A consumer brand that sells garden and pool goods wants a cordless robot that vacuums the flat floor of a private pool. Its buyers now push a brush on a pole or trip over a hose. They will drop the robot in, leave it alone, hook it out with a pole and empty it at the poolside without tools. What it has collected must stay inside as it comes up. It must cover the floor without guidance, so it may not keep retracing one line. It lives in chlorinated or salt water and dries in the sun. The brand wants it to be recognised as a stingray.

The brand has it made under contract. The maker assembles consumer goods and has, in house or close by, sheet metal work, machining, plastics and rubber moulding, die casting, extrusion, foam and textile cutting, plating, painting and circuit board assembly.

| Target or limit | Value |
|---|---|
| Yearly volume | 30,000 |
| Size over everything | 450 × 430 × 200 mm |
| Mass, dry | 5 kg at most |
| Run on one charge | 70 min at 40 W |
| Charger, already in the range | 25.2 V, 1 A |
| Water | 3 m deep, IPX8 |
| Floor | slopes to 15°, ledges of 5 mm |
| Dirt held | leaves, and grains from 0.2 mm |
| Lifting, full of water | 90 N at the grip, upward or astern |
| Pole hook, already in the range | takes bars up to 16 mm thick |
| Moving blades | out of reach of the 5.6 mm child's finger of IEC 61032, closed or open for emptying |
| Cost leaving the factory | €65 at most |

## Design

## What the pool asks

The robot should only just sink: every newton of weight under water must be pushed up the slope. I aim at 7 N. A 15° slope then asks 7 × sin 15° = 1.8 N. With 0.2 N for a trailing brush and some wheel friction, I plan for 2.4 N before hull drag.

The charger fixes the pack: 25.2 V / 4.2 V = six lithium-ion cells in series, 22.2 V nominal. The run needs 40 W × 70/60 = 47 Wh. Cells of 2.0 Ah give only 44 Wh, so I take 2.5 Ah, or 55.5 Wh.

## One jet that cleans and drives

| Layout | At the brief's limits | Verdict |
|---|---|---|
| Suction pump and driven wheels | 2.4 N from 7 N of weight needs a grip of about 0.35 on slimy tile; two more gearmotors and shaft seals | loses on grip and cost |
| One reversible propeller | astern, it blows water back through the filter and the dirt out of the inlets | loses |
| Two pumps back to back, one running at a time | both only draw through the filter; the jet leaves by nose or stern and pushes | chosen |

The cost limit decides this: four free wheels need no motors, gears or seals. At a wall, which a shock switch reports, or when the time for a run is up, the controller changes pumps.

## Pump, duct and fingers

Each pump is a 555-size brushed motor with the propeller directly on its shaft. At 0.07 N m and 3,600 rpm it gives 26 W for its 40 W. Its own bearings carry the overhung propeller, which is 53.4 mm across and runs about 0.8 mm from its duct. That the propeller takes just this torque must be tested.

Two rings and three vanes cross the 40 mm nozzle and leave slots of at most 5.4 mm. About 940 mm² stays open. An expected 110 L/min leaves at 2 m/s and pushes with 1.83 kg/s × 1.95 m/s = 3.6 N; I count on 3.2 N after losses. That leaves 0.8 N for hull drag on the steepest slope.

Three rubber leaves close each outlet. The jet opens them, and suction shuts those of the idle pump.

Water enters through two slots of 25 × 110 mm, whose snouts stand 10 mm above the floor. It rises in them at about 0.33 m/s, far faster than sand sinks. Rubber flaps on raised seats, 14.7 mm above the tray's floor, keep the dirt in.

## A new line on each crossing

The nose wheel stands 137 mm ahead of the two wing wheels and the stern wheel 122 mm behind them, 1 mm higher. The jet acts 116 mm up, well above the drag, and rocks the robot by atan(1/122) = 0.5° onto its leading wheel. Ahead, it runs straight on the nose wheel. Astern, it runs on the stern wheel, whose fork the owner clicks to 4, 8 or 12° either way. The curve's radius is (94 cos δ + 28)/sin δ, or 1.75, 0.87 and 0.58 m. The controller varies the time astern, so no steering motor is needed.

## Dry pod, wet shell

A dry shell would enclose roughly 3 L of air. The robot would float, and the steel to sink it would take the mass past 5 kg. So the shell floods, and only a pod of about 0.75 L stays dry for pack, motors and boards.

At 3 m the water presses the pod's lid down with 0.03 MPa × 141 × 83 mm = 350 N, which helps its gasket. Gasket and end-cap O-rings are squeezed by 20%.

Foam floats high in the wings and two 4 mm steel plates low in the tray keep it upright. The plates weigh 0.67 kg, or 5.7 N under water; without them little more than 1 N would hold it down. Painted mild steel serves the cost limit better than stainless.

## Emptying and lifting

Each wingtip is a latch. With both swung down, the shell lifts off with the pod, and the filter lifts out of the tray. Its nylon mesh has 0.18 mm openings.

The handle's bar is 13.4 mm thick, for the hook. A 90 N lift acts 34.5 mm behind the rear screws. Taken as a couple over the 12 mm between screws, that is 90 × 34.5/12/2 = 130 N in each front screw.

## Pieces

At 30,000 a year, steel moulds pay for every shaped plastic piece.

| Pieces | Material | Process, and what it asks |
|---|---|---|
| Shell, latches, panel, handle, float covers | ASA, for sun | injection moulded; 1° draft, walls mostly about 3 mm |
| Tray, filter frame, stern fork | PP-GF30 | injection moulded; slides for the tray's and fork's pin holes |
| Pod body and lid, end caps, ducts, straps | PBT-GF30, stable in water | injection moulded; no parting line across a seal's seat |
| Propellers | PP-GF30 on brass hubs | moulded round turned hubs |
| Wheels; axle pins | acetal; PA6 | injection moulded |
| Light pipe | PC | injection moulded |
| Tail, button, leaves, drain flaps, pod gasket | silicone | pressed; barbs strip out |
| Inlet flaps | silicone | die cut, being flat |
| Floats | closed-cell foam | foamed in a mould |
| Mesh, sponge, battery pads | nylon weave, foam | die cut |
| Ballast plates | steel S235 | stamped, painted |
| Main board, button board | FR4 | etched, placed, soldered |

Motors, shaft seals, O-rings, pack, charge socket, connectors, brush, latch pins, clips and stainless screws are bought.

## Wires, assembly and service

Every wire stays in the pod; none crosses to the tray. Only the two motors' plugs are alike, and a swap damages nothing. Slack loops let the lid be laid aside.

1. Lay the battery into the pod. Build each motor onto its end cap with seal and O-ring, and screw it into the pod.
2. Add propellers, ducts and leaves, then board, plugs, gasket and lid.
3. Glue the panel to the shell. Turn it over, fit handle and floats, hang the pod on four screws and strap the ducts. Turn it back and fit the tail.
4. Fit the tray with wheels, fork, brush, flaps and ballast.
5. Lay in the filter, set the shell on and pin the latches.

For a new battery, the pod comes out downward, eight screws open its lid and four more free the board above the pack. It then needs a new leak test.

## Check against the brief

The changes that this table asks for before release are not yet in the model: it still has the full-size, painted ballast plates, the brass hubs, the fork's middle notch and the 6.2 mm high windows in the intake guards.

| Target | Verdict |
|---|---|
| 30,000 a year | met by moulds, dies and bought parts |
| Size | met: 408 × 388 × 180 mm |
| 5 kg | met: 4.4 kg |
| 70 min at 40 W | met on paper for charge: 47 of 55.5 Wh. Not shown for heat: the running motor loses 14 W in the sealed pod, and the pumps stop once the pack is at 60 °C. Its temperature over a run in warm water must be worked out and measured |
| Charger | met: six cells in series |
| 3 m, IPX8 | to be tested; the shaft seals in silt are the weak point |
| 15° slope | to be tested: 3.2 N against 2.4 N and drag |
| 5 mm ledge | missed from rest: the two wing wheels together ask up to 7 × 15.5/21.5 = 5 N, against 3.2 N of thrust. Rolling at 0.3 m/s the robot has 0.2 J and needs 0.04 J; to be tested. Before release both ballast plates must be narrowed to three eighths of their area, which then asks (7 − 5.7 × 5/8) × 15.5/21.5 = 2.5 N; whether that still keeps the robot upright and level must be tested |
| Grains from 0.2 mm | the 0.18 mm mesh holds them; the frame's rim lies on the tray without a gasket, and is to be tested. If grains pass, it needs one |
| Leaves | to be tested: they must pass under the snouts, 10 mm up, and through 25 mm slots, which must widen if they jam |
| Dirt stays in when lifted | to be tested |
| 90 N at the grip | to be tested, with latches and tray |
| Hook | met: 13.4 mm bar. The opening, 52 × 20 mm, takes three fingers, not a whole hand |
| Child's finger | met on paper when closed: 5.4 mm slots, with only 0.2 mm to spare, so moulded ducts must be gauged. Missed with the shell off: the intake guards' windows are 6.2 mm high and wider than that, and no interlock stops the pumps, so a child could touch a running propeller. Before release the windows must come down to 5.4 mm high, which costs the intake guards about an eighth of their open area |
| Emptying without tools | met: two latches open by hand, and the filter lies loose |
| Floor coverage | to be tested; it depends on the owner's click. In the fork's middle notch the robot retraces one line, so a ridge must replace that notch |
| Chlorine, salt, sun | to be tested; scratched ballast will rust, so the plates must be sealed in moulded plastic. The C360 brass hubs lose zinc in salt water and must become stainless |
| Stingray look | met: wings, fins, tail |
| €65 | not costed, and must be before release; free wheels, hand-set steering and mild steel ballast serve it |

design.py (build123d, millimetres) builds the pieces and their assembly, and ends with product, the parts list, where each made piece names the folder of its shop programs. Its other words: bodies: what moves as one, the first standing still; joins: how the copies of a body hold; joints: a tree, each at 0 in the pose drawn; after: joints that move first; holds_by: the pair that keeps a setting, or hand, or load; stops: copies that meet at the end of a range; followers: pushed along until they touch; rolls: how it runs on the floor; cables: drawn only; order: each copy with the way it comes from, and how far; show: about six seconds of the product at work; comes_out: pulls right out; along: threaded on before the wire is fixed; limbs: a latch, tab or flap that bends as part of its piece; yearly: how many are made in a year; spec: the ratings, loads, sizes and flows of such a product; drives: what moves each axis. Part 1 of 3:

FILE: design.py
"""Ray-shaped cordless pool floor cleaner: +x to the nose, y across the wings, z up from the pool floor.

Two pump motors stand back to back in a sealed pod under the hump. The one that runs draws water through the
tray's inlets and the filter, and its jet leaves by the nose or the stern and pushes the cleaner along.
"""
import math
from functools import cache

from build123d import *


# Mouldings in general
DRAFT, RIB_DRAFT, SHUT_OFF = 1, 0.6, 4  # SHUT_OFF: the lean of steel that shuts on steel
BLEND, RIB_BLEND, SEAT_BLEND = 1.5, 0.8, 0.4  # inside corners: between walls, at ribs, and where another piece lies close
SMALL_SCREW, SCREW, BIG_SCREW = (2.2, 6.5), (2.9, 9.5), (3.5, 13)  # thread-forming, diameter and length
FLANGE_SCREW, SCREW_FLANGE = (3.5, 9.5), (12, 1)  # the same with a washer for a head, and that washer
SMALL_PILOT, PILOT, BIG_PILOT = 1.9, 2.5, 3  # in glass-filled plastics
SHELL_PILOT, BIG_SHELL_PILOT, LEAD_IN = 2.4, 2.9, 0.4
SMALL_CLEAR, CLEAR, BIG_CLEAR = 2.5, 3.2, 3.9
BOSS, BIG_BOSS = 6.5, 7.5
TIP_ROOM = 0.8  # beyond the tip of a handle's screw

# Shell
HALF_LENGTH, STERN_LENGTH, HALF_SPAN, PLAN_POWER = 189, 184, 194, 4  # the plan is a full-sided square that stands on a corner
RIM_Z, RIM_R, TOP_Z = 80.5, 5, 185
WALL, FIN_WALL = 3.4, 2.8
WING_Z, WING_RISE, WING_LENGTH, WING_POWER, WING_CURVE = 91.5, 43, 180, 3.5, 2.6  # the pillow that forms both wings
HUMP = [(-195, 12, 38), (-135, 32, 37), (-75, 39, 62), (0, 44, 78), (70, 41, 71), (120, 40.5, 54), (146, 42, 38), (170, 42, 33), (195, 42, 33)]  # x, rise, half width
HUMP_POWER, BROW_X, BROW_RUN = 4, 154, 3.2  # the hump's front falls away at the brow
FIN_Y, FIN_T, FIN_DRAFT, FIN_R, FIN_BLEND = 105, 8, 3, 3.2, 2
FIN_NOSE, FIN_PEAK, FIN_HEEL = (-37, 124.3), (-94, 129), (-103, 86)  # x, z
FIN_NOSE_R, FIN_PEAK_R = 5, 12
OUTLET_FLOOR, OUTLET_TOP, OUTLET_HALF, OUTLET_LEAN = 95, 146, 37, 18  # the trapezoid of both jet outlets
OUTLET_LOW_R, OUTLET_HIGH_R, OUTLET_ARCH = 8, 12, 4.5
MOUTH_WALL = ((0, 35.7), (50, 42.5))  # run from the outlet and half width, of the mouth's walls from behind
MOUTH_FLARE, MOUTH_FALL, MOUTH_R = 2, 7, 1.5  # degrees, degrees, radius of the lip
STERN_X, STERN_HALF, HORN_X, HORN_HALF, STERN_R = -132, 39, -175, 44, 2
SILL_X, SILL_Z, SILL_SKIRT = -160, 93, 84.5
SEAM_Y, SEAM_HALF, SEAM_ANGLE, SEAM_R, SEAM_GAP = 162.5, 29.5, 48, 16, 0.5
STEP_X, STEP_Y, STEP_Z, STEP_RAMP = (-18, 2), 168.5, 99, 0.8  # the ledge that a latch bears on
TONGUE_L, TONGUE_W, TONGUE_T, TONGUE_DROP, BEAD_L, BEAD_W, BEAD_H = 18, 4.6, 2, 0.3, 4, 2.6, 1  # the spring beside it, which the latch snaps over
TONGUE_BACK = 163.1  # the wall behind the room under the tongue
RIB_T, RIB_LENGTH, KEEL_Y, KEEL_Z = 1.3, 29, 60.6, 92
AIR_GAP = 8  # in the deep ribs, at their highest points: the air goes up to the crown, and out round the button and the indicator
RIB_ANGLES = (22, 34, 46, 58, 66, 114, 122, 134)  # round the rim from the nose
LOCATOR_AT, LOCATOR_D, LOCATOR_PLAY, LOCATOR_CUP = (54, 153), 3.7, 0.2, 1.8
SKIRT, SKIRT_LEAD, TRAY_PLAY = 1.4, 5, 0.7  # the rim's rebate: what it leaves of the wall, its lead-in in degrees, and the room round the tray's flange

# Control panel, button, indicator and tail
PANEL_FRONT, PANEL_NOSE_HALF, PANEL_WAIST, PANEL_END_HALF, PANEL_R = 35, 15, (-45, 15.5), 7.5, 8
PANEL_DEPTH, PANEL_GAP = 1.5, 0.1
BUTTON_X, BUTTON_D, BUTTON_TOP = -8, 19.6, 179.4
BUTTON_FOOT, BUTTON_BORE, BUTTON_SKIN, PLUNGER_D, PLUNGER_GAP, BUTTON_SQUEEZE = 24, 14, 2.5, 5, 0.4, 1
SYMBOL_R, SYMBOL_W, SYMBOL_DEPTH = 4.6, 0.9, 0.4
LAMP_X, LAMP_L, LAMP_W, LAMP_TOP = 19, 12, 6.4, 178.4
LAMP_FOOT, LAMP_FLANGE, LAMP_FLANGE_T, LAMP_WALL = 168.5, 2, 1.2, 1.8
FLASH_X, FOLD_X = -47, -86
PORT_X, ANCHOR_X = -44, -104  # the socket and its nut lie wholly on the flat of the pod's lid
TAIL = [(-219, 131, 3.4, 2.6), (-175, 142, 6, 4.6), (-130, 154, 8.5, 5.4), (-85, 168, 10, 4.6), (-36, 176, 10.5, 3.2)]  # x, mid height, half width, half depth
TAIL_POWER, TAIL_TIP, TAIL_NOSE = 3, 3, 10
ANCHOR_D, ANCHOR_BARB, PLUG_D, PLUG_Z = 6, 7.6, 9.8, 170

# Handle
HANDLE_X, HANDLE_HALF, HANDLE_Z, HANDLE_D, HANDLE_BEND = -187, 33, 77, 13.4, 12
EYE_X, EYE_D, EYE_SEAT, EYE_FLOOR = (-140.5, -152.5), 15, 81, 4.4
HANDLE_CORE, HANDLE_SKIN = 7.2, 2.8

# Latches
LIP_Y, LIP_T, LIP_Z, LIP_HALF, LIP_SLOPE, LIP_R = 170.6, 2.2, 58, 28.5, 18, 5
PIVOT_Y, PIVOT_Z, PIVOT_D, PIVOT_L, PIVOT_HEAD, LATCH_SWING = 166.5, 68, 3, 50, (5, 1), 60
PIVOT_BORE, PIVOT_HOLE, PIVOT_KNURL_L = 3.05, 3.3, 2.4  # the pin's knurl bites into the latch; its shank runs in the tray
EAR_X, EAR_T, EAR_R, EAR_L, LUG_T, LUG_R = 22.8, 3, 3.4, 12, 4, 3.7

# Tray
BAND, BAND_Z, FLANGE_Z, FLANGE_T = 21, 67, 83.5, 2.6  # the band stands this far inside the shell's rim
BOWL_Z, BOWL_HALF_LENGTH, BOWL_HALF_WIDTH = 25, 130, 110
TRAY_WALL, TRAY_STERN, TRAY_TIP, FLANGE_STERN = 4.3, -124, 158, -131.5
FLOOR_Z = BOWL_Z + TRAY_WALL
WELL_Z, WELL_HALF, NOSE_WELL_X, WING_WELL_Y = 57, 31, 105, 106
INLET_X, INLET_W, INLET_L, INLET_WALL, INLET_FOOT, INLET_TOP = 50, 25, 110, 2.4, 10, 44
FLAP_T, FLAP_LAP, FLAP_SCREW, FLAP_SWING = 2, 2.5, (75, 40), 60
FLAP_TAB, FLAP_BOSS, FLAP_COLLAR, FLAP_SQUEEZE = 13, 9.5, 6.2, 0.4
DRAIN_ANGLE, DRAIN_INSET, DRAIN_L, DRAIN_W, DRAIN_T = 45, 9, 40, 4.5, 1.2
DRAIN_PEGS, DRAIN_PEG_IN = (-16, 0, 16), 5.6
BALLAST_L, BALLAST_T, BALLAST_R, BALLAST_HOLE, BALLAST_POST = 182, 4, 6, 8, (-8, 76)
BALLAST_BAR, BALLAST_ENDS, BALLAST_BAY = (-31, 17), (-50, 31), 122  # from x to x: its middle and its ends; the width of its middle
BRUSH_L, BRUSH_BACK, BRUSH_W, BRUSH_SCREW_Y, BRISTLE_L, TUFT_D, TUFT_PITCH = 160, 7, 5, 84, 19, 2.6, 5
TRAY_RIB_ANGLES, TRAY_RIB_L = (30, 39, 48, 57, 123, 132, 140), 42

# Wheels
WHEEL_D, WHEEL_W, WHEEL_FLANGE, DRUM_D, DRUM_WALL = 53, 20, 3, 37, 2.4
HUB_D, HUB_W, SPOKES, SPOKE_T = 12.4, 23.4, 6, 1.6
AXLE_Z = WHEEL_D / 2
NOSE_WHEEL_X, WING_WHEEL_Y = 137, 128
CHEEK_Y, CHEEK_L, CHEEK_T, CHEEK_Z, CHEEK_R = 14, 28, 4, 15.5, 9
AXLE_HOLE, NECK_HOLE, AXLE_PLAY, AXLE_HEAD, AXLE_HEAD_T, AXLE_BARB, AXLE_TIP, AXLE_SLOT = 7.5, 6, 0.5, 13, 2, 6.9, 4.5, 2  # the nylon pin swells 0.2 in water
NECK_FLATS = 4.5
FORK_X, TRAIL, FORK_SWING, FORK_T = -94, 28, 12, 3.5
KINGPIN_D, KINGPIN_Z, SLEEVE_D, STOP_D, STOP_BACK = 9, 50, 14.5, 5.5, 24
STERN_WELL_X, STERN_WELL_HALF, STERN_WELL_Z = -83, 29, 59.5
STERN_RISE = 1  # the stern wheel stands this much higher than the others, so that it and the nose wheel never bear together
CLICK, CLICK_R, CLICK_DEPTH, CLICK_WALL = 4, 24, 0.7, 2  # the notches that set the fork: degrees apart, radius of their roots, depth, wall behind them
PAWL_L, PAWL_T, PAWL_Y, PAWL_ROOT, PAWL_TOOTH = 18, 2.5, 17.7, 4, 2.4

# Filter
MESH_Z, MESH_T, FILTER_WALL, FILTER_LEDGE, FILTER_RIM_T = 71, 0.3, 3, 11, 2.6
FILTER_RIB_W, FILTER_RIB_H, FILTER_RINGS, FILTER_SPOKES, SPONGE_T = 3.2, 4, (80, 180), 16, 6

# Pod: x is measured from its middle
POD_X, AXIS_Z, SEAT = 9, 116, 137  # SEAT: from the middle to each outlet
POD_WALL, CASE_L, CASE_W, CASE_R, CASE_Z = 3, 138, 80, 16, 131
JOINT_Z, POD_FLANGE, POD_FLANGE_T, LID_FLANGE_T = 147, 6, 4, 3
TROUGH_R, PIT_L, PIT_Z = 25, 47.5, 79
PORT_FACE, PORT_OD, PORT_D, CAP_SCREW_R = 77, 47, 40.3, 26.5
ORING_D, ORING_CORD, ORING_SEAT, ORING_DEPTH = 40, 2, 43.2, 2.8
GASKET_CORD, GROOVE_W, GROOVE_DEPTH = 2.5, 3.3, 2
LID_SCREWS = [(sx * x, sy * y) for x, y in ((20, 48.5), (70.5, 41.5)) for sx in (1, -1) for sy in (1, -1)]
HANGERS = [(sx * 44, sy * 53) for sx in (1, -1) for sy in (1, -1)]
LID_Z, LID_R, CONSOLE_X, CONSOLE_W, CONSOLE_R, CONSOLE_Z = 164, 7, (-40, 29), 35, 9, 173
PACK_L, PACK_W, PACK_H, PAD_T, PAD_SQUEEZE, CLAMP_Y = 38, 70, 57, 2, 0.6, 31  # six 18650 cells, two by three
PACK_Z = PIT_Z + POD_WALL + PAD_T
BOARD_X, BOARD_HALF, BOARD_Z, BOARD_T, NOTCH_HALF, NOTCH_Y = (-42, 50), 34.5, 145, 1.6, 16, 27
BOARD_SCREWS = [(x, y) for x in (-36, 44) for y in (30, -30)]
XH_PITCH, XH_H, XH_MATED = 2.5, 7, 9.8  # JST XH
SOCKETS = {"battery": (42, 17, 3), "front motor": (42, 0, 2), "rear motor": (-34, 0, 2), "charge": (-34, 17, 4), "panel": (42, -16, 5)}  # x, y, ways: only the two motors' plugs are alike
KEY_X, KEY_HALF, KEY_Z, KEY_SCREW_X, KEY_LEAD_X, KEY_LEAD_PITCH = (-36, 25), 13.5, 163, 15.5, 21, 3.6  # the button board
SWITCH_W, SWITCH_BODY, SWITCH_H, SWITCH_KNOB, SWITCH_TRAVEL = 6, 3.5, 5, 3.5, 0.25
JACK_THREAD, JACK_NECK, JACK_FLANGE, JACK_D, JACK_H, JACK_NUT, JACK_TAG = 10, 8, 15, 12.6, 9, 13, 3.5
JACK_NUT_T, JACK_PINS, JACK_BORE, SACHET_AT = 2.5, 4, 8.7, (30, 29.5)
JACK_KEY_W, JACK_KEY_DEPTH, JACK_KEY_H = 1.6, 1.2, 5.8  # the rib in the socket's well: higher than the pins, lower than the tail's plug
WIRE_D, SIGNAL_D, WIRE_BEND, WIRE_LOW, WIRE_HIGH, WIRE_LOOP = 1.4, 1, 3.2, 138, 159.8, 12  # the bend is in diameters
PANEL_SLACK, CHARGE_SLACK = (-8, 158.5), (-51, -62.5, -26)  # loops that let the lid be laid aside: x and z; two x and y

# Drives: z is measured outward from the pod's port
MOTOR_D, MOTOR_L, MOTOR_PILOT, MOTOR_PILOT_H, MOTOR_HOLES, MOTOR_TAB_R, MOTOR_TAB_L = 35.8, 57, 13, 4.5, 25, 12, 6  # size 555 can motor
SHAFT_D, SHAFT_L, SHAFT_FLAT, FLAT_L = 3.175, 29, 2.8, 16
CLIP_GROOVE, CLIP_D, CLIP_T, CLIP_GAP = 2.3, 6, 0.6, 1.94  # DIN 6799
MOTOR_SCREW = (3, 6)
MOTOR_FACE, CAP_T, SPIGOT_L, SEAL_Z, SEAL_D, SEAL_W = 7, 3, 6, 12.7, 10, 6
BUSH_D, BUSH_L, BUSH_BORE, BUSH_FLAT, BUSH_PROUD, BUSH_CHAMFER, BUSH_GROOVE = 6, 14, 3.2, 2.85, 0.5, 0.3, (6, 1.5, 5)  # the propeller's brass hub; its groove: from, width, diameter
BUSH_Z = MOTOR_FACE + SHAFT_L - FLAT_L
PROP_R, PROP_PITCH, BLADES, BLADE_ANGLE, BLADE_T, BLADE_Z, PROP_HUB_D = 26.7, 30, 3, 96, 2.2, 0.9, 11
PROP_HUB_L = BUSH_L - 2 * BUSH_PROUD
GUARD_R, GUARD_Z, BORE_R, BORE_Z, NOZZLE_R, NOZZLE_Z, DUCT_WALL = 31, (1.5, 20), 27.5, (23.5, 37), 20, 48, 2.5
LATTICE_ROWS, LATTICE_PITCH, LATTICE_BAR, DUCT_EAR, DUCT_EAR_T, RIM_UP = (7.5, 15.5), 9, 2, 38.5, 2.6, 10
VANE_T, FINGER_RINGS, FINGER_RING_T = 2.2, (27.6, 13.8), 1.6  # the outlet's slots are 5.4 wide: they stop the 5.6 child's finger of IEC 61032
SEAT_GAP, LEAF_PLAY = 0.1, 0.15  # between a duct's rim and the shell, and round the leaves
LEAF_T, LEAF_BORDER, LEAF_SINK, SLIT, SLIT_ANGLE, LEAF_SWING = 2.5, 6, 1.1, 1, 33, 80
LEAF_Z = SEAT - PORT_FACE - LEAF_T
TOP_FOLD, SIDE_FOLD = 22.5, 22.5  # from the axis to the line that a leaf folds about
PEG_D, PEG_BARB, PEG_HOLE, PEG_TAIL, PEG_TAIL_L, PLATE_T = 2.2, 3.2, 2.2, 1.6, 8.5, 2.7
TOP_PEGS, SIDE_PEGS = [(-9, 25), (9, 25)], [(25.2, 4), (30, -12)]  # across and up from the axis
STRAP_X, STRAP_Y, STRAP_W, STRAP_T = 108, 48, 12, 3
FLOAT_HALF, FLOAT_Y, FLOAT_H, FLOAT_Z, FLOAT_EAVE, FLOAT_ROOF = (100, 35), (68, 140), (40, 17), 89, 106, 24  # each pair: inboard, outboard
FLOAT_SEAT, FLOAT_POSTS = 107, [(-20, 100), (20, 100)]
FLOAT_R, CRADLE_T, CRADLE_Z, CRADLE_TUBE, CRADLE_DRAIN = 8, 3.2, 103, 14, 6

LOW = (Align.CENTER, Align.CENTER, Align.MIN)
HIGH = (Align.CENTER, Align.CENTER, Align.MAX)
INSIDE, OUTSIDE = 1, -1


def lean(height, angle=DRAFT):
    return abs(height) * math.tan(math.radians(angle))


def up(z):
    return Plane.XY.offset(z)


def down(z):
    return Plane((0, 0, z), x_dir=(1, 0, 0), z_dir=(0, 0, -1))


def both_sides(places):
    return [(x, side * y) for x, y in places for side in (1, -1)]


def edges_at(builder, z, select=Select.ALL):
    """The level edges at that height."""
    return [edge for edge in builder.edges(select) if all(abs((edge @ t).Z - z) < 0.01 for t in (0, 0.5, 1))]


def sharp_edges(builder, where=lambda middle: True, way=INSIDE):
    """The sharp inside corners, or the outside edges, whose middles lie there."""
    sides = {}
    for face in builder.faces():
        for edge in face.edges():
            if edge.length > 0.01 and where(edge @ 0.5):
                sides.setdefault(edge, []).append(face.normal_at(edge @ 0.5))
    return [edge for edge, normals in sides.items() if way * normals[0].cross(edge % 0.5).dot(normals[-1]) > 0.3]


def post(d, z0, z1, draft=RIB_DRAFT):
    """A round boss or cored hole, d across at z0, that narrows toward z1 (widens, with a negative draft)."""
    foot, height = up(z0) if z1 > z0 else down(z0), abs(z1 - z0)
    return Solid.make_cone(d / 2, d / 2 - lean(height, draft), height, foot) if draft else Solid.make_cylinder(d / 2, height, foot)


def block(length, width, z0, z1, draft=DRAFT, r=0):
    """A rib, pad or pocket, length by width at z0, that narrows toward z1 (widens, with a negative draft)."""
    if draft < 0:
        grown = lean(z1 - z0, -draft)
        return block(length + 2 * grown, width + 2 * grown, z1, z0, -draft, r and r + grown)
    with BuildPart() as pad:
        with BuildSketch(up(z0) if z1 > z0 else down(z0)):
            RectangleRounded(length, width, r) if r else Rectangle(length, width)
        extrude(amount=abs(z1 - z0), taper=draft)
    return pad.part


def turned(profile):
    """A body of revolution about z, from (radius, z) corners."""
    with BuildPart() as body:
        with BuildSketch(Plane.XZ):
            with BuildLine():
                Polyline(*profile, close=True)
            make_face()
        revolve(axis=Axis.Z)
    return body.part


def pilot(d, z0, z1):
    """The cored hole for a thread-forming screw, from its lead-in at z0 to z1."""
    return turned([(0, z0), (d / 2 + LEAD_IN, z0), (d / 2, z0 + math.copysign(LEAD_IN, z1 - z0)), (d / 2 - lean(z1 - z0, RIB_DRAFT), z1), (0, z1)])


def peg(length):
    """A peg of a rubber flap, down from z = 0 through a wall of that thickness. Its tail passes freely and stands 4 beyond the wall before the barb enters; the barb is pulled through by it."""
    tip = -length - PEG_TAIL_L
    return turned([(0, 0.3), (PEG_D / 2, 0.3), (PEG_D / 2, -length), (PEG_BARB / 2, -length), (PEG_BARB / 2, -length - 0.5), (PEG_TAIL / 2, -length - 2.2), (PEG_TAIL / 2 - 0.1, tip), (0, tip)])


def lead_in(d, z, way):
    """The chamfer of a hole whose mouth is at z, and which runs that way from there."""
    return turned([(0, z - way * 0.1), (d / 2 + LEAD_IN + 0.1, z - way * 0.1), (d / 2 - 0.1, z + way * (LEAD_IN + 0.1)), (0, z + way * (LEAD_IN + 0.1))])


# ---------------------------------------------------------------- shell

def plan_point(angle, inset=0):
    """The point of the plan at that angle from the nose, inset square to the rim, and the way that the rim faces there."""
    length = HALF_LENGTH if abs(angle) < 90 else STERN_LENGTH
    a, b = math.cos(math.radians(angle)) / length, math.sin(math.radians(angle)) / HALF_SPAN
    r = (((a + b) ** PLAN_POWER + (a - b) ** PLAN_POWER) / 2) ** (-1 / PLAN_POWER)
    p, q = (a + b) ** (PLAN_POWER - 1), (a - b) ** (PLAN_POWER - 1)
    facing = math.atan2((p - q) / HALF_SPAN, (p + q) / length)
    return r * a * length - inset * math.cos(facing), r * b * HALF_SPAN - inset * math.sin(facing), math.degrees(facing)


PLAN_ANGLES = [-180 + 7.5 * k for k in range(48)]


def closed_curve(points):
    return Face(Wire([Edge.make_spline(points, periodic=True, parameters=list(range(len(points) + 1)))]))


def plan(inset, z):
    return closed_curve([(*plan_point(angle, inset)[:2], z) for angle in PLAN_ANGLES])


def plan_prism(inset, z0, z1, draft=DRAFT):
    with BuildPart() as prism:
        loft([plan(inset, z0), plan(inset + lean(z1 - z0, draft), z1)])
    return prism.part


@cache
def hump_line():
    return Edge.make_spline(HUMP, tangents=[(1, 0, 0), (1, 0, 0)], parameters=[row[0] for row in HUMP], scale=False).geom_adaptor()


def crown(x, y):
    """Height of the shell's back: the pillow of the wings and the hump on it."""
    a, b = x / WING_LENGTH, y / HALF_SPAN
    spread = ((abs(a + b) ** WING_POWER + abs(a - b) ** WING_POWER) / 2) ** (1 / WING_POWER)
    _, rise, half = hump_line().Value(x).Coord()
    return WING_Z + WING_RISE * (1 - spread ** WING_CURVE) + rise * math.exp(-abs(y / half) ** HUMP_POWER) / (1 + math.exp((x - BROW_X) / BROW_RUN))


@cache
def under_skin(depth=0):
    """All that lies deeper than depth under the shell's back."""
    def point(x, y):
        z = crown(x, y)
        return Vector(x, y, z) - Vector(z - crown(x + 0.01, y), z - crown(x, y + 0.01), 0.01).normalized() * depth
    along = [*range(-195, -105, 6), *range(-105, 105, 10), *range(105, 135, 5), *range(135, 175, 2), *range(175, 196, 4)]
    across = [*range(0, 60, 4), *range(60, 108, 6), *range(108, 205, 12)]
    back = Face.make_surface_from_array_of_points([[point(x, y) for y in [*(-v for v in across[:0:-1]), *across]] for x in along], tol=0.03, min_deg=3)
    return Solid.extrude(back, (0, 0, -2 * TOP_Z))


@cache
def dome(depth=0):
    """The body of the ray with its rolled rim, depth under the outside."""
    with BuildPart() as body:
        add(plan_prism(depth, RIM_Z, TOP_Z))
        add(under_skin(depth), mode=Mode.INTERSECT)
        fillet([edge for edge in body.edges() if edge.length > HALF_SPAN and (edge @ 0.3).Z > RIM_Z + 1], RIM_R - depth)
    return body.part


def outlet(grow=0, drop=0, foot_r=OUTLET_LOW_R):
    """The jet outlet about the pump's axis: X across, Y up. drop lowers its floor."""
    low, high = OUTLET_FLOOR - AXIS_Z - grow - drop, OUTLET_TOP - AXIS_Z + grow
    half = lambda h: OUTLET_HALF + grow / math.cos(math.radians(OUTLET_LEAN)) - (h + AXIS_Z - OUTLET_FLOOR) * lean(1, OUTLET_LEAN)
    shoulder = high - OUTLET_ARCH
    with BuildSketch() as window:
        with BuildLine():
            Polyline((-half(shoulder), shoulder), (-half(low), low), (half(low), low), (half(shoulder), shoulder))
            ThreePointArc((half(shoulder), shoulder), (0, high), (-half(shoulder), shoulder))
        make_face()
        fillet(window.vertices().group_by(Axis.Y)[0], foot_r + grow)
        fillet([v for v in window.vertices() if v.Y > 0], OUTLET_HIGH_R + grow)
    return window.sketch


def jet_plane(x, way=1):
    return Plane((x, 0, AXIS_Z), x_dir=(0, way, 0), z_dir=(way, 0, 0))


@cache
def mouth():
    """The recess in the nose: it flares from the outlet, and its floor falls."""
    with BuildPart() as recess:
        for run in (-12, 48):
            with BuildSketch(jet_plane(POD_X + SEAT + run)):
                add(outlet(run * lean(1, MOUTH_FLARE), run * (lean(1, MOUTH_FALL) - lean(1, MOUTH_FLARE)), OUTLET_LOW_R - run / 6))
        loft(ruled=True)
    return recess.part


@cache
def stern_window():
    with BuildPart() as window:
        with BuildSketch(jet_plane(STERN_X - 1)):
            add(outlet(0.1))
        extrude(amount=2 * WALL, taper=DRAFT)
    return window.part


def fin(inset=0):
    foot = FIN_HEEL[1]
    thick = FIN_T - 2 * inset
    with BuildPart() as blade:
        with BuildSketch(Plane.XZ) as side:
            Polygon((FIN_HEEL[0] + inset, foot), (FIN_NOSE[0] + 6 - inset, foot), (FIN_NOSE[0] - inset, FIN_NOSE[1] - inset), (FIN_PEAK[0] + inset, FIN_PEAK[1] - inset), align=None)
            fillet(side.vertices().sort_by(Axis.Y)[-1], FIN_PEAK_R - inset)
            fillet(side.vertices().sort_by(Axis.X)[-2], FIN_NOSE_R - inset)
        extrude(amount=FIN_T, both=True)
        add(block(2 * HALF_LENGTH, thick, FIN_PEAK[1] + 1, foot - 1, -FIN_DRAFT), mode=Mode.INTERSECT)
        fillet([e for e in blade.edges() if e.center().Z > foot + 1 and abs(e.center().Y) > 0.5], FIN_R - 0.85 * inset)
    return blade.part


def stern_notch(x, grow, z0):
    """The gap for the hand between the two horns, from x back and from z0 up."""
    flare = (HORN_HALF - STERN_HALF) / (STERN_X - HORN_X)
    half = lambda at: STERN_HALF + (STERN_X - at) * flare + grow
    with BuildPart() as notch:
        for z in (z0, TOP_Z):
            wide = (z - SILL_Z) * lean(1, RIB_DRAFT)
            front, back = x + grow + wide, -HALF_LENGTH - 20
            with BuildSketch(up(z)) as gap:
                Polygon((front, half(front) + wide), (back, half(back) + wide), (back, -half(back) - wide), (front, -half(front) - wide), align=None)
                fillet(gap.vertices().group_by(Axis.X)[-1], 3 + grow + wide)
        loft(ruled=True)
    return notch.part


def wingtip(grow, z0, z1, draft=DRAFT):
    """What lies outside the seam of the left latch; grow moves the seam inboard."""
    run = HALF_SPAN - SEAM_Y + 20
    with BuildPart() as tip:
        for z in (z0, z1):
            shift = grow + (z - STEP_Z) * lean(1, abs(draft)) * math.copysign(1, draft)
            half = SEAM_HALF + shift * lean(1, SEAM_ANGLE / 2)
            wide = half + run / lean(1, SEAM_ANGLE)
            with BuildSketch(up(z)) as corner:
                Polygon((-half, SEAM_Y - shift), (half, SEAM_Y - shift), (wide, SEAM_Y - shift + run), (-wide, SEAM_Y - shift + run), align=None)
                fillet(corner.vertices().group_by(Axis.Y)[0], SEAM_R + shift)
        loft(ruled=True)
    return tip.part


def panel_outline(grow=0):
    end = STERN_X - 4
    with BuildSketch() as strip:
        with BuildLine():
            ThreePointArc((PANEL_FRONT - 2.5 + grow, -PANEL_NOSE_HALF - grow), (PANEL_FRONT + grow, 0), (PANEL_FRONT - 2.5 + grow, PANEL_NOSE_HALF + grow))
            for side in (1, -1):
                ThreePointArc((PANEL_FRONT - 2.5 + grow, side * (PANEL_NOSE_HALF + grow)), (PANEL_WAIST[0], side * (PANEL_WAIST[1] + grow)), (end, side * (PANEL_END_HALF + grow)))
            Line((end, PANEL_END_HALF + grow), (end, -PANEL_END_HALF - grow))
        make_face()
        fillet(strip.vertices().group_by(Axis.X)[-1], PANEL_R + grow)
    return strip.sketch


def panel_holes(play):
    """Ways for the button, the indicator, the charge port and the tail's anchor."""
    with BuildPart() as holes:
        with BuildSketch(up(LID_Z - 12)):
            with Locations((BUTTON_X, 0)):
                Circle(BUTTON_D / 2 + play)
            with Locations((LAMP_X, 0)):
                SlotOverall(LAMP_L + 2 * play, LAMP_W + 2 * play)
            with Locations((PORT_X, 0)):
                Circle(JACK_D / 2 + play)
            with Locations((ANCHOR_X, 0)):
                Circle(ANCHOR_D / 2)
        extrude(amount=TOP_Z - LID_Z + 12)
    return holes.part


def seat_stock():
    """What the left latch's seat is cut from. Its outer face and its fore end lean, for the core shuts on the cavity along them"""
    length = STEP_X[1] + TONGUE_L + 0.2 - STEP_X[0]
    with BuildPart() as stock:
        with Locations((STEP_X[0] + length, STEP_Y)):
            add(block(2 * length, 16, STEP_Z, RIM_Z, -DRAFT))
        with Locations((STEP_X[0], STEP_Y - 8)):
            add(block(2 * length - 2 * lean(TONGUE_DROP + TONGUE_T, SHUT_OFF), 16, STEP_Z, RIM_Z, -SHUT_OFF), mode=Mode.INTERSECT)
    return stock.part


def under_tongue():
    with BuildPart() as relief:
        with Locations((STEP_X[1] + TONGUE_L, STEP_Y)):
            add(block(2 * TONGUE_L, 2 * (STEP_Y - TONGUE_BACK), STEP_Z - TONGUE_DROP - TONGUE_T, RIM_Z - 1, -RIB_DRAFT))
    return relief.part


def handle_relief():
    """The handle's legs pass under the sill."""
    with BuildPart() as relief:
        with Locations((HORN_X, 0)):
            add(block(2 * (SILL_X + WALL - 0.3 - HORN_X), 2 * HANDLE_HALF + HANDLE_D + 1.5, SILL_SKIRT, RIM_Z - 1, -SHUT_OFF))
    return relief.part


def latch_seat():
    """The ledge that the left latch bears on, and the sprung tongue with the bead that keeps it shut"""
    top = STEP_Z - TONGUE_DROP
    with BuildPart() as seat:
        add(seat_stock())
        with Locations((STEP_X[1] + TONGUE_L, STEP_Y)):
            add(block(2 * TONGUE_L, 2 * TONGUE_L, STEP_Z, top - TONGUE_T, DRAFT), mode=Mode.SUBTRACT)
        chamfer(seat.edges().group_by(Axis.Z)[-1].sort_by(Axis.Y)[-1], STEP_RAMP)
        with Locations((STEP_X[1] + TONGUE_L / 2 - 1, STEP_Y - 0.1 - TONGUE_W / 2)):
            add(block(TONGUE_L + 2, TONGUE_W, top - TONGUE_T, top))
        with Locations((STEP_X[1] + TONGUE_L - BEAD_L / 2 - 0.1, STEP_Y - 0.2 - BEAD_W / 2)):
            add(block(BEAD_L, BEAD_W, top, top + BEAD_H, 45))
        add(under_tongue(), mode=Mode.SUBTRACT)
    return seat.part


@cache
def shell_outside():
    with BuildPart() as shell:
        add(dome())
        add(mouth(), mode=Mode.SUBTRACT)
        fillet([e for e in shell.edges(Select.LAST) if abs((p := e @ 0.5).Z - crown(p.X, p.Y)) < 0.1 and p.X > POD_X + SEAT and abs(p.Y) < OUTLET_HALF + 4 and p.X < HALF_LENGTH - RIM_R], MOUTH_R)
        with Locations((0, FIN_Y), (0, -FIN_Y)):
            add(fin())
        fillet([e for e in shell.edges() if abs(abs((p := e @ 0.5).Y) - FIN_Y) < FIN_T and FIN_HEEL[0] < p.X < 0 and abs(p.Z - crown(p.X, p.Y)) < 0.1], FIN_BLEND)
        add(stern_notch(STERN_X, 0, RIM_Z - 1), mode=Mode.SUBTRACT)
        fillet([e for e in shell.edges(Select.LAST) if (p := e @ 0.5).Z > RIM_Z + 0.1 and (p.X < SILL_X or p.Z > crown(p.X, p.Y) - 0.1)], STERN_R)
        with Locations(((STERN_X + SILL_X + 2) / 2, 0)):  # sill under the stern outlet
            add(block(STERN_X - SILL_X + 2, 2 * HORN_HALF - 2, RIM_Z, SILL_Z))
        with BuildPart(mode=Mode.SUBTRACT):  # recess for the panel
            with BuildSketch(up(OUTLET_TOP)):
                add(panel_outline())
            extrude(amount=TOP_Z - OUTLET_TOP)
            add(under_skin(PANEL_DEPTH), mode=Mode.SUBTRACT)
        add([panel_holes(0.4), handle_relief(), stern_window()], mode=Mode.SUBTRACT)
        with PolarLocations(0, 2):
            add(wingtip(0, RIM_Z - 1, WING_Z + 25), mode=Mode.SUBTRACT)
            add(latch_seat())
    return shell.part


def float_top():
    return Plane((0, FLOAT_Y[0], FLOAT_Z + FLOAT_H[0]), z_dir=(0, FLOAT_H[0] - FLOAT_H[1], FLOAT_Y[1] - FLOAT_Y[0]))


def float_ribs():
    """A float's lift bears on these two"""
    with BuildPart() as ribs:
        with Locations(*[(x, sum(FLOAT_Y) / 2) for x, _ in FLOAT_POSTS]):
            add(block(RIB_T - 0.1, FLOAT_Y[1] - FLOAT_Y[0], FLOAT_Z + FLOAT_H[1] - 1, TOP_Z, -RIB_DRAFT))
        split(bisect_by=float_top())
    return ribs.part


def rebate():
    """The tray's flange lies in this, and its face laps the step all round; latches and suction press the two together"""
    with BuildPart() as step:
        add(plan_prism(SKIRT - lean(FLANGE_Z - RIM_Z, SKIRT_LEAD), RIM_Z, FLANGE_Z, SKIRT_LEAD))
        split(bisect_by=Plane((FLANGE_STERN - TRAY_PLAY, 0, FLANGE_Z), z_dir=(1, 0, -lean(1, SKIRT_LEAD))))
        with PolarLocations(0, 2):
            add(wingtip(SKIRT + lean(STEP_Z - FLANGE_Z, SKIRT_LEAD - DRAFT), RIM_Z - 1, FLANGE_Z + 1, SKIRT_LEAD), mode=Mode.SUBTRACT)
    return step.part


def shell_pilot(x, y, foot, d):
    """The pilot of one of the shell's bosses, under the sill or under the back"""
    return Pos(x, y) * pilot(d, foot, (SILL_Z + TIP_ROOM if x < STERN_X else crown(x, y) - 0.4) - WALL)


@cache
def shell_room():
    """The hollow of the shell, with all that stands in it"""
    nose = POD_X + SEAT
    with BuildPart() as room:
        add(dome(WALL))
        with Locations((0, FIN_Y), (0, -FIN_Y)):
            add(fin(FIN_WALL))
        with BuildPart(mode=Mode.SUBTRACT):  # walls and floor of the mouth; their rear face is the nose outlet's seat
            with BuildSketch(up(OUTLET_TOP + WALL)):
                Polygon(*[(nose + run, -half - 0.5) for run, half in MOUTH_WALL], *[(nose + run, half + 0.5) for run, half in MOUTH_WALL[::-1]], align=None)
            extrude(amount=RIM_Z - OUTLET_TOP - WALL, taper=RIB_DRAFT)
            split(bisect_by=Plane((nose, 0, OUTLET_FLOOR - WALL), z_dir=(lean(1, MOUTH_FALL), 0, 1)))
        add(stern_notch(STERN_X, WALL, SILL_Z - WALL), mode=Mode.SUBTRACT)
        add(stern_notch(SILL_X, WALL - 0.4, RIM_Z - 1), mode=Mode.SUBTRACT)
        with Locations((STERN_X + WALL / 2 + 0.1, 0)):  # bulkhead that shuts the horns off from the suction
            add(block(WALL - 0.4, 2 * HALF_SPAN, RIM_Z - 1, TOP_Z, -RIB_DRAFT), mode=Mode.SUBTRACT)
        with PolarLocations(0, 2):
            add(wingtip(WALL, RIM_Z - 1, WING_Z + 25), mode=Mode.SUBTRACT)
            with Locations((sum(STEP_X) / 2, SEAM_Y + WALL / 2 + 0.3)):  # core of the ledge
                add(block(STEP_X[1] - STEP_X[0] - 2 * WALL, WALL - 1, STEP_Z - WALL, RIM_Z, -DRAFT))
        add(rebate())
        with BuildPart(mode=Mode.SUBTRACT):
            ribs = [plan_point(side * angle, RIB_LENGTH / 2) for angle in RIB_ANGLES for side in (1, -1)]
            with Locations(*[Location((x, y), facing) for x, y, facing in ribs]):  # these press the filter onto the tray
                add(block(RIB_LENGTH, RIB_T, FLANGE_Z + FILTER_RIM_T, WING_Z + 30, -RIB_DRAFT))
            with PolarLocations(0, 2):
                add(float_ribs())
            with GridLocations(HALF_LENGTH + AIR_GAP, 2 * KEEL_Y, 2, 2):  # deep ribs along each foot of the hump
                add(block(HALF_LENGTH, RIB_T, KEEL_Z, TOP_Z, -RIB_DRAFT))
            saddle = STRAP_Y - (BOSS - 1 + AIR_GAP) / 2
            with Locations((POD_X, 0)):
                with GridLocations(2 * STRAP_X, saddle + AIR_GAP, 2, 2):  # saddles for the ducts
                    add(block(RIB_T, saddle, AXIS_Z + 6, TOP_Z, -RIB_DRAFT))
            with Locations((0, 0, AXIS_Z)):
                Cylinder(BORE_R + DUCT_WALL, 2 * HALF_LENGTH, rotation=(0, 90, 0), mode=Mode.SUBTRACT)
            with Locations(*both_sides([LOCATOR_AT])):
                add(post(LOCATOR_D, FLANGE_Z - FLANGE_T + 0.3, WING_Z + 10, -RIB_DRAFT))
            for places, foot, d, hole in SHELL_BOSSES:
                with Locations(*places):
                    add(post(d, foot, TOP_Z, -RIB_DRAFT))
                add([shell_pilot(x, y, foot, hole) for x, y in places], mode=Mode.SUBTRACT)
        add([shell_pilot(x, y, EYE_SEAT, BIG_SHELL_PILOT) for x, y in EYES])  # the handle's screws and the pod's front pair fill their bosses, so these pilots run on into the wall
        add([shell_pilot(POD_X + x, y, JOINT_Z, BIG_SHELL_PILOT) for x, y in HANGERS if x > 0])
    return room.part


EYES = both_sides([(x, HANDLE_HALF) for x in EYE_X])
SHELL_BOSSES = [  # places, foot, diameter, pilot: pod, straps, floats, handle
    ([(POD_X + x, y) for x, y in HANGERS], JOINT_Z, BIG_BOSS, BIG_SHELL_PILOT),
    (both_sides([(POD_X + STRAP_X, STRAP_Y), (POD_X - STRAP_X, STRAP_Y)]), AXIS_Z, BOSS, SHELL_PILOT),
    (both_sides(FLOAT_POSTS), FLOAT_SEAT, BIG_BOSS, SHELL_PILOT),
    (EYES, EYE_SEAT, BIG_BOSS, BIG_SHELL_PILOT)]


def make_shell():
    with BuildPart() as shell:
        add(shell_outside())
        add(shell_room(), mode=Mode.SUBTRACT)
    return shell.part


# ---------------------------------------------------------------- what is fitted to the shell

def make_panel():
    with BuildPart() as panel:
        with BuildSketch(up(OUTLET_TOP)):
            add(panel_outline(-PANEL_GAP))
        extrude(amount=TOP_Z - OUTLET_TOP)
        add(under_skin(), mode=Mode.INTERSECT)
        add(under_skin(PANEL_DEPTH), mode=Mode.SUBTRACT)
        split(bisect_by=Plane.YZ.offset(STERN_X + STERN_R))
        add(panel_holes(0.2), mode=Mode.SUBTRACT)
    return panel.part


@cache
def tail_line():
    return Edge.make_spline([row[1:] for row in TAIL], parameters=[row[0] for row in TAIL]).geom_adaptor()


def tail_section(x):
    mid, wide, deep = tail_line().Value(x).Coord()
    close = lambda left, over, power: (1 - (1 - min(left + 0.12, over) / over) ** power) ** (1 / power)
    tip, root = x - TAIL[0][0], TAIL[-1][0] - x
    wide *= close(tip, TAIL_TIP, 2) * close(root, TAIL_NOSE, 2.4)
    deep *= close(tip, TAIL_TIP, 2) * close(root, TAIL_TIP, 2)
    full = lambda v: math.copysign(abs(v) ** (2 / TAIL_POWER), v)
    turns = [(k + 0.5) * math.pi / 8 for k in range(16)]
    return closed_curve([(x, wide * full(math.sin(t)), mid - deep * full(math.cos(t))) for t in turns])


def engraving(x, z, bolt):
    """The ring on the button, with its bar, or on the charge cover, with its flash."""
    with BuildPart() as groove:
        with BuildSketch(Plane((x, 0, z - SYMBOL_DEPTH))):
            Circle(SYMBOL_R + SYMBOL_W / 2)
            Circle(SYMBOL_R - SYMBOL_W / 2, mode=Mode.SUBTRACT)
            with Locations((-SYMBOL_R if bolt else SYMBOL_R, 0)):
                Rectangle(SYMBOL_R, SYMBOL_R, mode=Mode.SUBTRACT)
            if bolt:
                Polygon((-5, -1), (-0.8, -0.5), (-1.6, -2), (2.6, 1), (-1.4, 0.5), (-0.6, 2), align=None)
            else:
                with Locations((0.6 * SYMBOL_R, 0)):
                    SlotOverall(1.2 * SYMBOL_R, SYMBOL_W)
        extrude(amount=3)
    return groove.part


def make_tail():
    """Soft tail. Its root folds up at the nick across its underside and carries the plug of the charge port."""
    tip, root = TAIL[0][0], TAIL[-1][0]
    ends = (0, 0.5, 1.4, 2.7, 4.5, 7, 11, 16, 24)
    stations = [*(tip + e for e in ends), *range(tip + 34, root - 30, 12), *(root - e for e in ends[::-1])]
    under_anchor = crown(ANCHOR_X - ANCHOR_BARB / 2, 0) - WALL - 0.4
    with BuildPart() as tail:
        loft([tail_section(x) for x in stations])
        with BuildPart(mode=Mode.SUBTRACT):  # it lies on the panel
            with Locations((STERN_X, 0, OUTLET_TOP)):
                Box(HALF_LENGTH, 2 * PANEL_NOSE_HALF, TOP_Z - OUTLET_TOP, align=(Align.MIN, Align.CENTER, Align.MIN))
            add(under_skin(), mode=Mode.INTERSECT)
        with Locations((PORT_X, 0)):
            add(post(PLUG_D, crown(PORT_X, 0) + 1.2, PLUG_Z, 0.3))
        with Locations((ANCHOR_X, 0, under_anchor)):
            add(turned([(0, 9), (ANCHOR_D / 2, 9), (ANCHOR_D / 2, 0), (ANCHOR_BARB / 2, 0), (ANCHOR_BARB / 2, -0.8), (ANCHOR_D / 2 - 1, -3.5), (0, -3.5)]))
        with Locations((FOLD_X, 0, crown(FOLD_X, 0) - 0.6)):
            Cylinder(2.6, 4 * PANEL_NOSE_HALF, rotation=(90, 0, 0), mode=Mode.SUBTRACT)
        mid, _, deep = tail_line().Value(FLASH_X - SYMBOL_R).Coord()
        add(engraving(FLASH_X, mid + deep, True), mode=Mode.SUBTRACT)
    return tail.part

def make_handle():
    """A round bar, cored from below between ribs, with a long eye at the end of each leg, whose two screws take a lift as a couple."""
    with BuildPart() as handle:
        with BuildLine(up(HANDLE_Z)) as bar:
            FilletPolyline((EYE_X[0] - 2, HANDLE_HALF), (HANDLE_X, HANDLE_HALF), (HANDLE_X, -HANDLE_HALF), (EYE_X[0] - 2, -HANDLE_HALF), radius=HANDLE_BEND)
        with BuildSketch(Plane((EYE_X[0] - 2, HANDLE_HALF, HANDLE_Z), x_dir=(0, 0, -1), z_dir=(-1, 0, 0))):
            Circle(HANDLE_D / 2)
        sweep(path=bar.line)
        top, bottom = HANDLE_Z + HANDLE_D / 2 + 0.3, HANDLE_Z - HANDLE_D / 2 - 0.3
        with BuildPart(mode=Mode.SUBTRACT):
            with BuildSketch(Plane((EYE_X[0] - 2, HANDLE_HALF, bottom), x_dir=(0, -1, 0), z_dir=(-1, 0, 0))) as channel:
                Trapezoid(HANDLE_CORE, HANDLE_D + 0.3 - HANDLE_SKIN, 90 - DRAFT, align=(Align.CENTER, Align.MIN))
                fillet(channel.vertices().group_by(Axis.Y)[-1], BLEND)
            sweep(path=bar.line)
            straight = HANDLE_HALF - HANDLE_BEND
            with Locations((HANDLE_X, 0), *both_sides([(HANDLE_X, straight - 2)]), *[Location(at, 90) for at in both_sides([(HANDLE_X + HANDLE_BEND + 4, HANDLE_HALF)])]):
                add(block(HANDLE_D, RIB_T, bottom - 0.1, top, -RIB_DRAFT), mode=Mode.SUBTRACT)
        pitch = EYE_X[0] - EYE_X[1]
        with Locations(*both_sides([(sum(EYE_X) / 2, HANDLE_HALF)])):
            for width, z0, z1, mode in ((EYE_D, HANDLE_Z, top, Mode.ADD), (EYE_D, HANDLE_Z, bottom, Mode.ADD),
                                        (BIG_BOSS + 1, top, EYE_SEAT, Mode.SUBTRACT), (EYE_D - 2 * HANDLE_SKIN, bottom, EYE_SEAT - EYE_FLOOR, Mode.SUBTRACT)):
                add(block(pitch + width, width, z0, z1, r=width / 2 - 0.2), mode=mode)
        fillet(edges_at(handle, EYE_SEAT), SEAT_BLEND)
        fillet(edges_at(handle, EYE_SEAT - EYE_FLOOR), RIB_BLEND)
        with Locations(*EYES):
            add(post(BIG_CLEAR, EYE_SEAT - EYE_FLOOR, top, -DRAFT), mode=Mode.SUBTRACT)
    return handle.part


def latch_plan(past=0):
    """Outside the seam; the core forms the latch's face there."""
    return wingtip(past - SEAM_GAP, LIP_Z - 1, WING_Z + 25, RIB_DRAFT)


EAR_FACE = EAR_X + (EAR_T - 0.9) / 2 + lean(PIVOT_Z + PIVOT_HEAD[0] / 2 - LIP_Z - 0.5, RIB_DRAFT)  # where the head of a latch pin bears


def pivot_mouths(d, face):
    """The lead-ins of a latch pin's holes, at that distance to either side."""
    return [Plane((way * face, PIVOT_Y, PIVOT_Z), z_dir=(way, 0, 0)) * lead_in(d, 0, -1) for way in (1, -1)]


def make_latch():
    """The whole wingtip. It turns on a pin in the tray, and its catch slides onto the shell's ledge and snaps behind the bead."""
    top = WING_Z + 20
    with BuildPart() as ear:  # its foot runs out into a gusset behind the lip
        with Locations((0, LIP_Y + 1 - EAR_L / 2)):
            add(block(EAR_T - 0.9, EAR_L, LIP_Z + 0.5, top, -RIB_DRAFT))
        split(bisect_by=Plane((0, PIVOT_Y - EAR_R, PIVOT_Z - EAR_R - 0.6), z_dir=(0, lean(1, 35), 1)))
    with BuildPart() as below:  # lip, ears and catch
        with BuildSketch(Plane.XZ.offset(-LIP_Y + 1)) as lip:
            wide = LIP_HALF + lean(top - LIP_Z, LIP_SLOPE)
            Polygon((-LIP_HALF, LIP_Z), (LIP_HALF, LIP_Z), (wide, top), (-wide, top), align=None)
            fillet(lip.vertices().group_by(Axis.Y)[0], LIP_R)
        extrude(amount=-LIP_T - 2)
        with Locations((0, LIP_Y + LIP_T / 2)):
            add(block(HALF_SPAN, LIP_T, LIP_Z, top, -RIB_DRAFT), mode=Mode.INTERSECT)
        with Locations((EAR_X, 0), (-EAR_X, 0)):
            add(ear.part)
        fillet(sharp_edges(below, lambda p: p.Z > PIVOT_Z), RIB_BLEND)
        with Locations((0, STEP_Y - BEAD_W - 1)):
            add(block(2 * EAR_X, 2, STEP_Z + 0.05, top, -2))
    with BuildPart() as room:
        add(dome(WALL))
        add(latch_plan(2), mode=Mode.INTERSECT)
        add(below.part, mode=Mode.SUBTRACT)
        fillet(sharp_edges(room, lambda p: p.Z > WING_Z and STEP_Y - 2 * BEAD_W < p.Y < LIP_Y + LIP_T + 1 and abs(p.X) < LIP_HALF + 3, OUTSIDE), RIB_BLEND)
    with BuildPart() as latch:
        add(dome())
        add(latch_plan(1), mode=Mode.INTERSECT)
        add(room.part, mode=Mode.SUBTRACT)
        add(below.part.split(up(RIM_Z), Keep.BOTTOM))
        add(latch_plan(), mode=Mode.INTERSECT)
        with Locations((0, PIVOT_Y, PIVOT_Z)):
            Cylinder(PIVOT_BORE / 2, 2 * PIVOT_L, rotation=(0, 90, 0), mode=Mode.SUBTRACT)
        add(pivot_mouths(PIVOT_BORE, EAR_FACE - 0.05), mode=Mode.SUBTRACT)
    return latch.part


def make_button():
    """Silicone cap. Its shoulder seals on the lid; its foot is drawn free, and the button board squeezes it by a sixth."""
    foot, ceiling, r = KEY_Z + BOARD_T - BUTTON_SQUEEZE, CONSOLE_Z - POD_WALL, BUTTON_D / 2
    skin, tip = BUTTON_TOP - BUTTON_SKIN, KEY_Z + BOARD_T + SWITCH_H + PLUNGER_GAP
    with BuildPart() as button:
        add(turned([(0, BUTTON_TOP), (r, BUTTON_TOP), (r, ceiling), (BUTTON_FOOT / 2, ceiling), (BUTTON_FOOT / 2, foot), (BUTTON_BORE / 2 + 1.5, foot),
                    (BUTTON_BORE / 2, skin), (PLUNGER_D / 2, skin), (PLUNGER_D / 2 - 0.2, tip), (0, tip)]))
        fillet(button.edges().group_by(Axis.Z)[-1], 0.6)
        add(engraving(0, BUTTON_TOP, False), mode=Mode.SUBTRACT)
    return button.part


def make_light_pipe():
    """Its flange is bonded watertight on the lid, and lies trapped under the shell."""
    with BuildPart() as pipe:
        for plane, height, grow in ((up(CONSOLE_Z), LAMP_TOP - CONSOLE_Z, 0), (up(CONSOLE_Z), LAMP_FLANGE_T, LAMP_FLANGE), (down(CONSOLE_Z), CONSOLE_Z - LAMP_FOOT, 0)):
            with BuildSketch(plane):
                SlotOverall(LAMP_L + 2 * grow, LAMP_W + 2 * grow)
            extrude(amount=height, taper=RIB_DRAFT)
        with BuildSketch(up(LAMP_FOOT)):
            SlotOverall(LAMP_L - 2 * LAMP_WALL, LAMP_W - 2 * LAMP_WALL)
        extrude(amount=LAMP_TOP - LAMP_FOOT - LAMP_WALL, taper=DRAFT, mode=Mode.SUBTRACT)
    return pipe.part


def float_prism(grow, z0, z1, draft):
    """The plan of the left float, grown, from z0 toward z1."""
    with BuildPart() as prism:
        with BuildSketch(up(z0)) as outline:
            side = list(zip(FLOAT_HALF, FLOAT_Y))
            Polygon(*side, *[(-x, y) for x, y in side[::-1]], align=None)
            fillet(outline.vertices(), FLOAT_R)
            if grow:
                offset(amount=grow)
        extrude(amount=z1 - z0, taper=draft)
    return prism.part


def make_float():
    """Closed-cell foam, high up on each side: it trims the weight under water and rights the cleaner"""
    outward = Vector(FLOAT_Y[1] - FLOAT_Y[0], FLOAT_HALF[0] - FLOAT_HALF[1]).normalized() * lean(1, FLOAT_ROOF)
    with BuildPart() as foam:
        add(float_prism(0, FLOAT_Z, FLOAT_Z + FLOAT_H[0] + 2, DRAFT))
        for roof in (float_top(), *[Plane((way * FLOAT_HALF[0], FLOAT_Y[0], FLOAT_EAVE), z_dir=(way * outward.X, outward.Y, 1)) for way in (1, -1)]):
            split(bisect_by=roof, keep=Keep.BOTTOM)
        with Locations(*FLOAT_POSTS):
            add(post(CRADLE_TUBE + 0.4, FLOAT_Z, TOP_Z, DRAFT), mode=Mode.SUBTRACT)
        fillet(edges_at(foam, FLOAT_Z), BLEND)
    return foam.part


def make_float_cover():
    """Holds a float up against the shell's ribs, and keeps the grit off it"""
    under = FLOAT_Z - CRADLE_T
    with BuildPart() as cover:
        add(float_prism(CRADLE_T + 0.4, CRADLE_Z, under, DRAFT))
        fillet(edges_at(cover, under), CRADLE_T + BLEND)
        add(float_prism(0.4, CRADLE_Z, FLOAT_Z, DRAFT), mode=Mode.SUBTRACT)
        with Locations(*FLOAT_POSTS):
            add(post(CRADLE_TUBE, FLOAT_Z, FLOAT_SEAT, DRAFT))
            fillet(edges_at(cover, FLOAT_Z), BLEND)
            add(post(CRADLE_TUBE - 5.6, under, FLOAT_SEAT - CRADLE_T, DRAFT), mode=Mode.SUBTRACT)
            fillet(edges_at(cover, FLOAT_SEAT - CRADLE_T), RIB_BLEND)
            add(post(CLEAR, FLOAT_SEAT - CRADLE_T, FLOAT_SEAT, -DRAFT), mode=Mode.SUBTRACT)
        with Locations((0, FLOAT_Y[0] + 12)):
            with GridLocations(FLOAT_HALF[0] / 2, 0, 3, 1):
                add(post(CRADLE_DRAIN, under, FLOAT_Z, -DRAFT), mode=Mode.SUBTRACT)
    return cover.part


# ---------------------------------------------------------------- tray, wheels and filter

def tray_ends(inset, z0, z1, draft=DRAFT):
    """What the flat stern and the two cut wingtips leave of the tray's plan."""
    with BuildPart() as ends:
        with Locations((TRAY_STERN + inset + HALF_LENGTH, 0)):
            add(block(2 * HALF_LENGTH, 2 * (TRAY_TIP - inset), z0, z1, draft))
    return ends.part


def tray_prism(inset, z0, z1, draft=DRAFT, r=0):
    with BuildPart() as prism:
        add(plan_prism(BAND + inset, z0, z1, draft))
        add(tray_ends(inset, z0, z1, draft), mode=Mode.INTERSECT)
        if r:
            fillet(sharp_edges(prism, lambda p: abs(p.Z - (z0 + z1) / 2) < 1, OUTSIDE), r)
    return prism.part


def bowl(wall=0, r=0):
    """The band under the shell's rim, and the slope from it to the oval floor; r rounds its corners."""
    a, b = BOWL_HALF_LENGTH - wall / 2, BOWL_HALF_WIDTH - wall / 2
    reach = lambda t: 1 / math.hypot(math.cos(t) / a, math.sin(t) / b)
    floor = closed_curve([(reach(t) * math.cos(t), reach(t) * math.sin(t), BOWL_Z + wall) for t in map(math.radians, PLAN_ANGLES)])
    knee = BAND_Z + 0.55 * wall
    with BuildPart() as body:
        loft([plan(BAND + 0.85 * wall, FLANGE_Z), plan(BAND + 0.85 * wall + lean(FLANGE_Z - knee), knee), floor], ruled=True)
        if r:
            fillet([*edges_at(body, BOWL_Z + wall), *edges_at(body, knee)], 2 * r)
        add(tray_ends(0.85 * wall, FLANGE_Z, BOWL_Z - 1), mode=Mode.INTERSECT)
        if r:
            fillet(sharp_edges(body, lambda p: p.Z < FLANGE_Z - 0.1, OUTSIDE), r)
    return body.part


def wheel_wells(wall=0):
    reach = 100
    with BuildPart() as wells:
        with Locations((NOSE_WELL_X + reach / 2, 0)):
            add(block(reach + 2 * wall, 2 * (WELL_HALF + wall), BOWL_Z - 1, WELL_Z + wall, r=4 + wall))
        with Locations(*both_sides([(0, WING_WELL_Y + reach / 2)])):
            add(block(2 * (WELL_HALF + wall), reach + 2 * wall, BOWL_Z - 1, WELL_Z + wall, r=4 + wall))
        with Locations((STERN_WELL_X - reach / 2, 0)):
            add(block(reach + 2 * wall, 2 * (STERN_WELL_HALF + wall), BOWL_Z - 1, STERN_WELL_Z + wall, r=4 + wall))
        fillet(sharp_edges(wells, lambda p: p.Z > WELL_Z - 1, OUTSIDE), BLEND + wall)
    return wells.part


CHEEK_FACE = CHEEK_Y + CHEEK_T / 2 - lean(WELL_Z + 1 - AXLE_Z, RIB_DRAFT)  # where the head of an axle pin bears


def neck_hole(length):
    """Along y. Its flats keep the pin from turning, so that the pin's prongs take the weight on edge"""
    with BuildPart() as hole:
        with BuildSketch(Plane.XZ):
            Circle(NECK_HOLE / 2)
            Rectangle(NECK_HOLE + 1, NECK_FLATS, mode=Mode.INTERSECT)
        extrude(amount=-length)
    return hole.part


@cache
def cheeks(top):
    """The two cheeks of a wheel's fork; the pin goes in from +y."""
    with BuildPart() as pair:
        with Locations(*both_sides([(0, CHEEK_Y)])):
            add(block(CHEEK_L, CHEEK_T, top, CHEEK_Z, RIB_DRAFT))
        fillet(pair.edges().group_by(Axis.Z)[0].filter_by(Axis.Y), CHEEK_R)
        with Locations((0, CHEEK_Y, AXLE_Z)):
            Cylinder(AXLE_HOLE / 2, CHEEK_T, rotation=(90, 0, 0), mode=Mode.SUBTRACT)
        with Locations((0, -CHEEK_Y - CHEEK_T, AXLE_Z)):
            add(neck_hole(2 * CHEEK_T), mode=Mode.SUBTRACT)
    return pair.part


def drain_places():
    return [Location((x, y), facing) for x, y, facing in (plan_point(side * DRAIN_ANGLE, DRAIN_INSET) for side in (1, -1))]


def fork_stop_y():
    """Where the stop posts stand, so that the fork's side meets them at the end of its swing."""
    swing = math.radians(FORK_SWING)
    return (CHEEK_Y + CHEEK_T / 2 + STOP_D / 2 + STOP_BACK * math.sin(swing)) / math.cos(swing)


def click_rack():
    """About the kingpin: an arc that hangs from the roof of the well, with a notch for each setting of the fork"""
    foot, count, square = STERN_WELL_Z - FORK_T - 1, 2 * FORK_SWING // CLICK + 1, 2
    with BuildPart() as rack:
        with BuildSketch(down(STERN_WELL_Z + 0.5)):
            Circle(CLICK_R + CLICK_WALL)
            Circle(CLICK_R - CLICK_DEPTH, mode=Mode.SUBTRACT)
            Rectangle(2 * lean(CLICK_R, FORK_SWING + CLICK), 2 * CLICK_R, align=(Align.CENTER, Align.MAX), mode=Mode.INTERSECT)
        extrude(amount=STERN_WELL_Z + 0.5 - foot, taper=RIB_DRAFT)
        with PolarLocations(CLICK_R - square / math.sqrt(2), count, 90 - FORK_SWING, count * CLICK):
            add(block(square, square, STERN_WELL_Z + 0.6, foot - 0.1, -RIB_DRAFT), rotation=(0, 0, 45), mode=Mode.SUBTRACT)
    return rack.part


AXLES = [(NOSE_WHEEL_X, 0, AXLE_Z, -1), (0, WING_WHEEL_Y, AXLE_Z, 1), (0, -WING_WHEEL_Y, AXLE_Z, -1), (FORK_X - TRAIL, 0, AXLE_Z + STERN_RISE, 1)]  # x, y, z, side of the wheel's flange and the pin's head
BALLAST_POSTS = both_sides([BALLAST_POST])
FLAP_BOSSES = both_sides([FLAP_SCREW, (-FLAP_SCREW[0], FLAP_SCREW[1])])
BALLAST_TOP, COLLAR_TOP, BRUSH_FOOT = FLOOR_Z + 2 * BALLAST_T, INLET_TOP + FLAP_T - FLAP_SQUEEZE, BOWL_Z - BRUSH_BACK


@cache
def tray_room():
    """The debris chamber, with all that stands in it"""
    with BuildPart() as room:
        add(bowl(TRAY_WALL, TRAY_WALL / 2))
        add(wheel_wells(TRAY_WALL), mode=Mode.SUBTRACT)
        with Locations((INLET_X, 0), (-INLET_X, 0)):  # raised inlets
            add(block(INLET_W + 2 * INLET_WALL + 0.4, INLET_L + 2 * INLET_WALL + 0.4, FLOOR_Z - 1, INLET_TOP, r=4 + INLET_WALL), mode=Mode.SUBTRACT)
        with Locations(*FLAP_BOSSES):
            add(post(FLAP_BOSS, FLOOR_Z - 1, INLET_TOP), mode=Mode.SUBTRACT)
        fillet(sharp_edges(room, lambda p: p.Z < FLANGE_Z - 0.1, OUTSIDE), BLEND)
        with BuildPart(mode=Mode.SUBTRACT):
            with Locations(*FLAP_BOSSES):
                add(post(FLAP_COLLAR, INLET_TOP, COLLAR_TOP))  # the screw seats on this, not on the rubber
            with Locations(*BALLAST_POSTS):
                add(post(BIG_BOSS, FLOOR_Z - 1, BALLAST_TOP - 0.2))
            ribs = [plan_point(side * angle, BAND + TRAY_RIB_L / 2) for angle in TRAY_RIB_ANGLES for side in (1, -1)]
            with Locations(*[Location((x, y), facing) for x, y, facing in ribs]):
                add(block(TRAY_RIB_L, RIB_T + 0.9, FLOOR_Z - 1, MESH_Z - 1.5, RIB_DRAFT))
    return room.part


LUG_X, LUG_TOP, LUG_STEP = EAR_X - EAR_T / 2 - LUG_T / 2 - 0.1, RIM_Z - 0.5, SEAM_Y + lean(STEP_Z - FLANGE_Z) - SKIRT - TRAY_PLAY
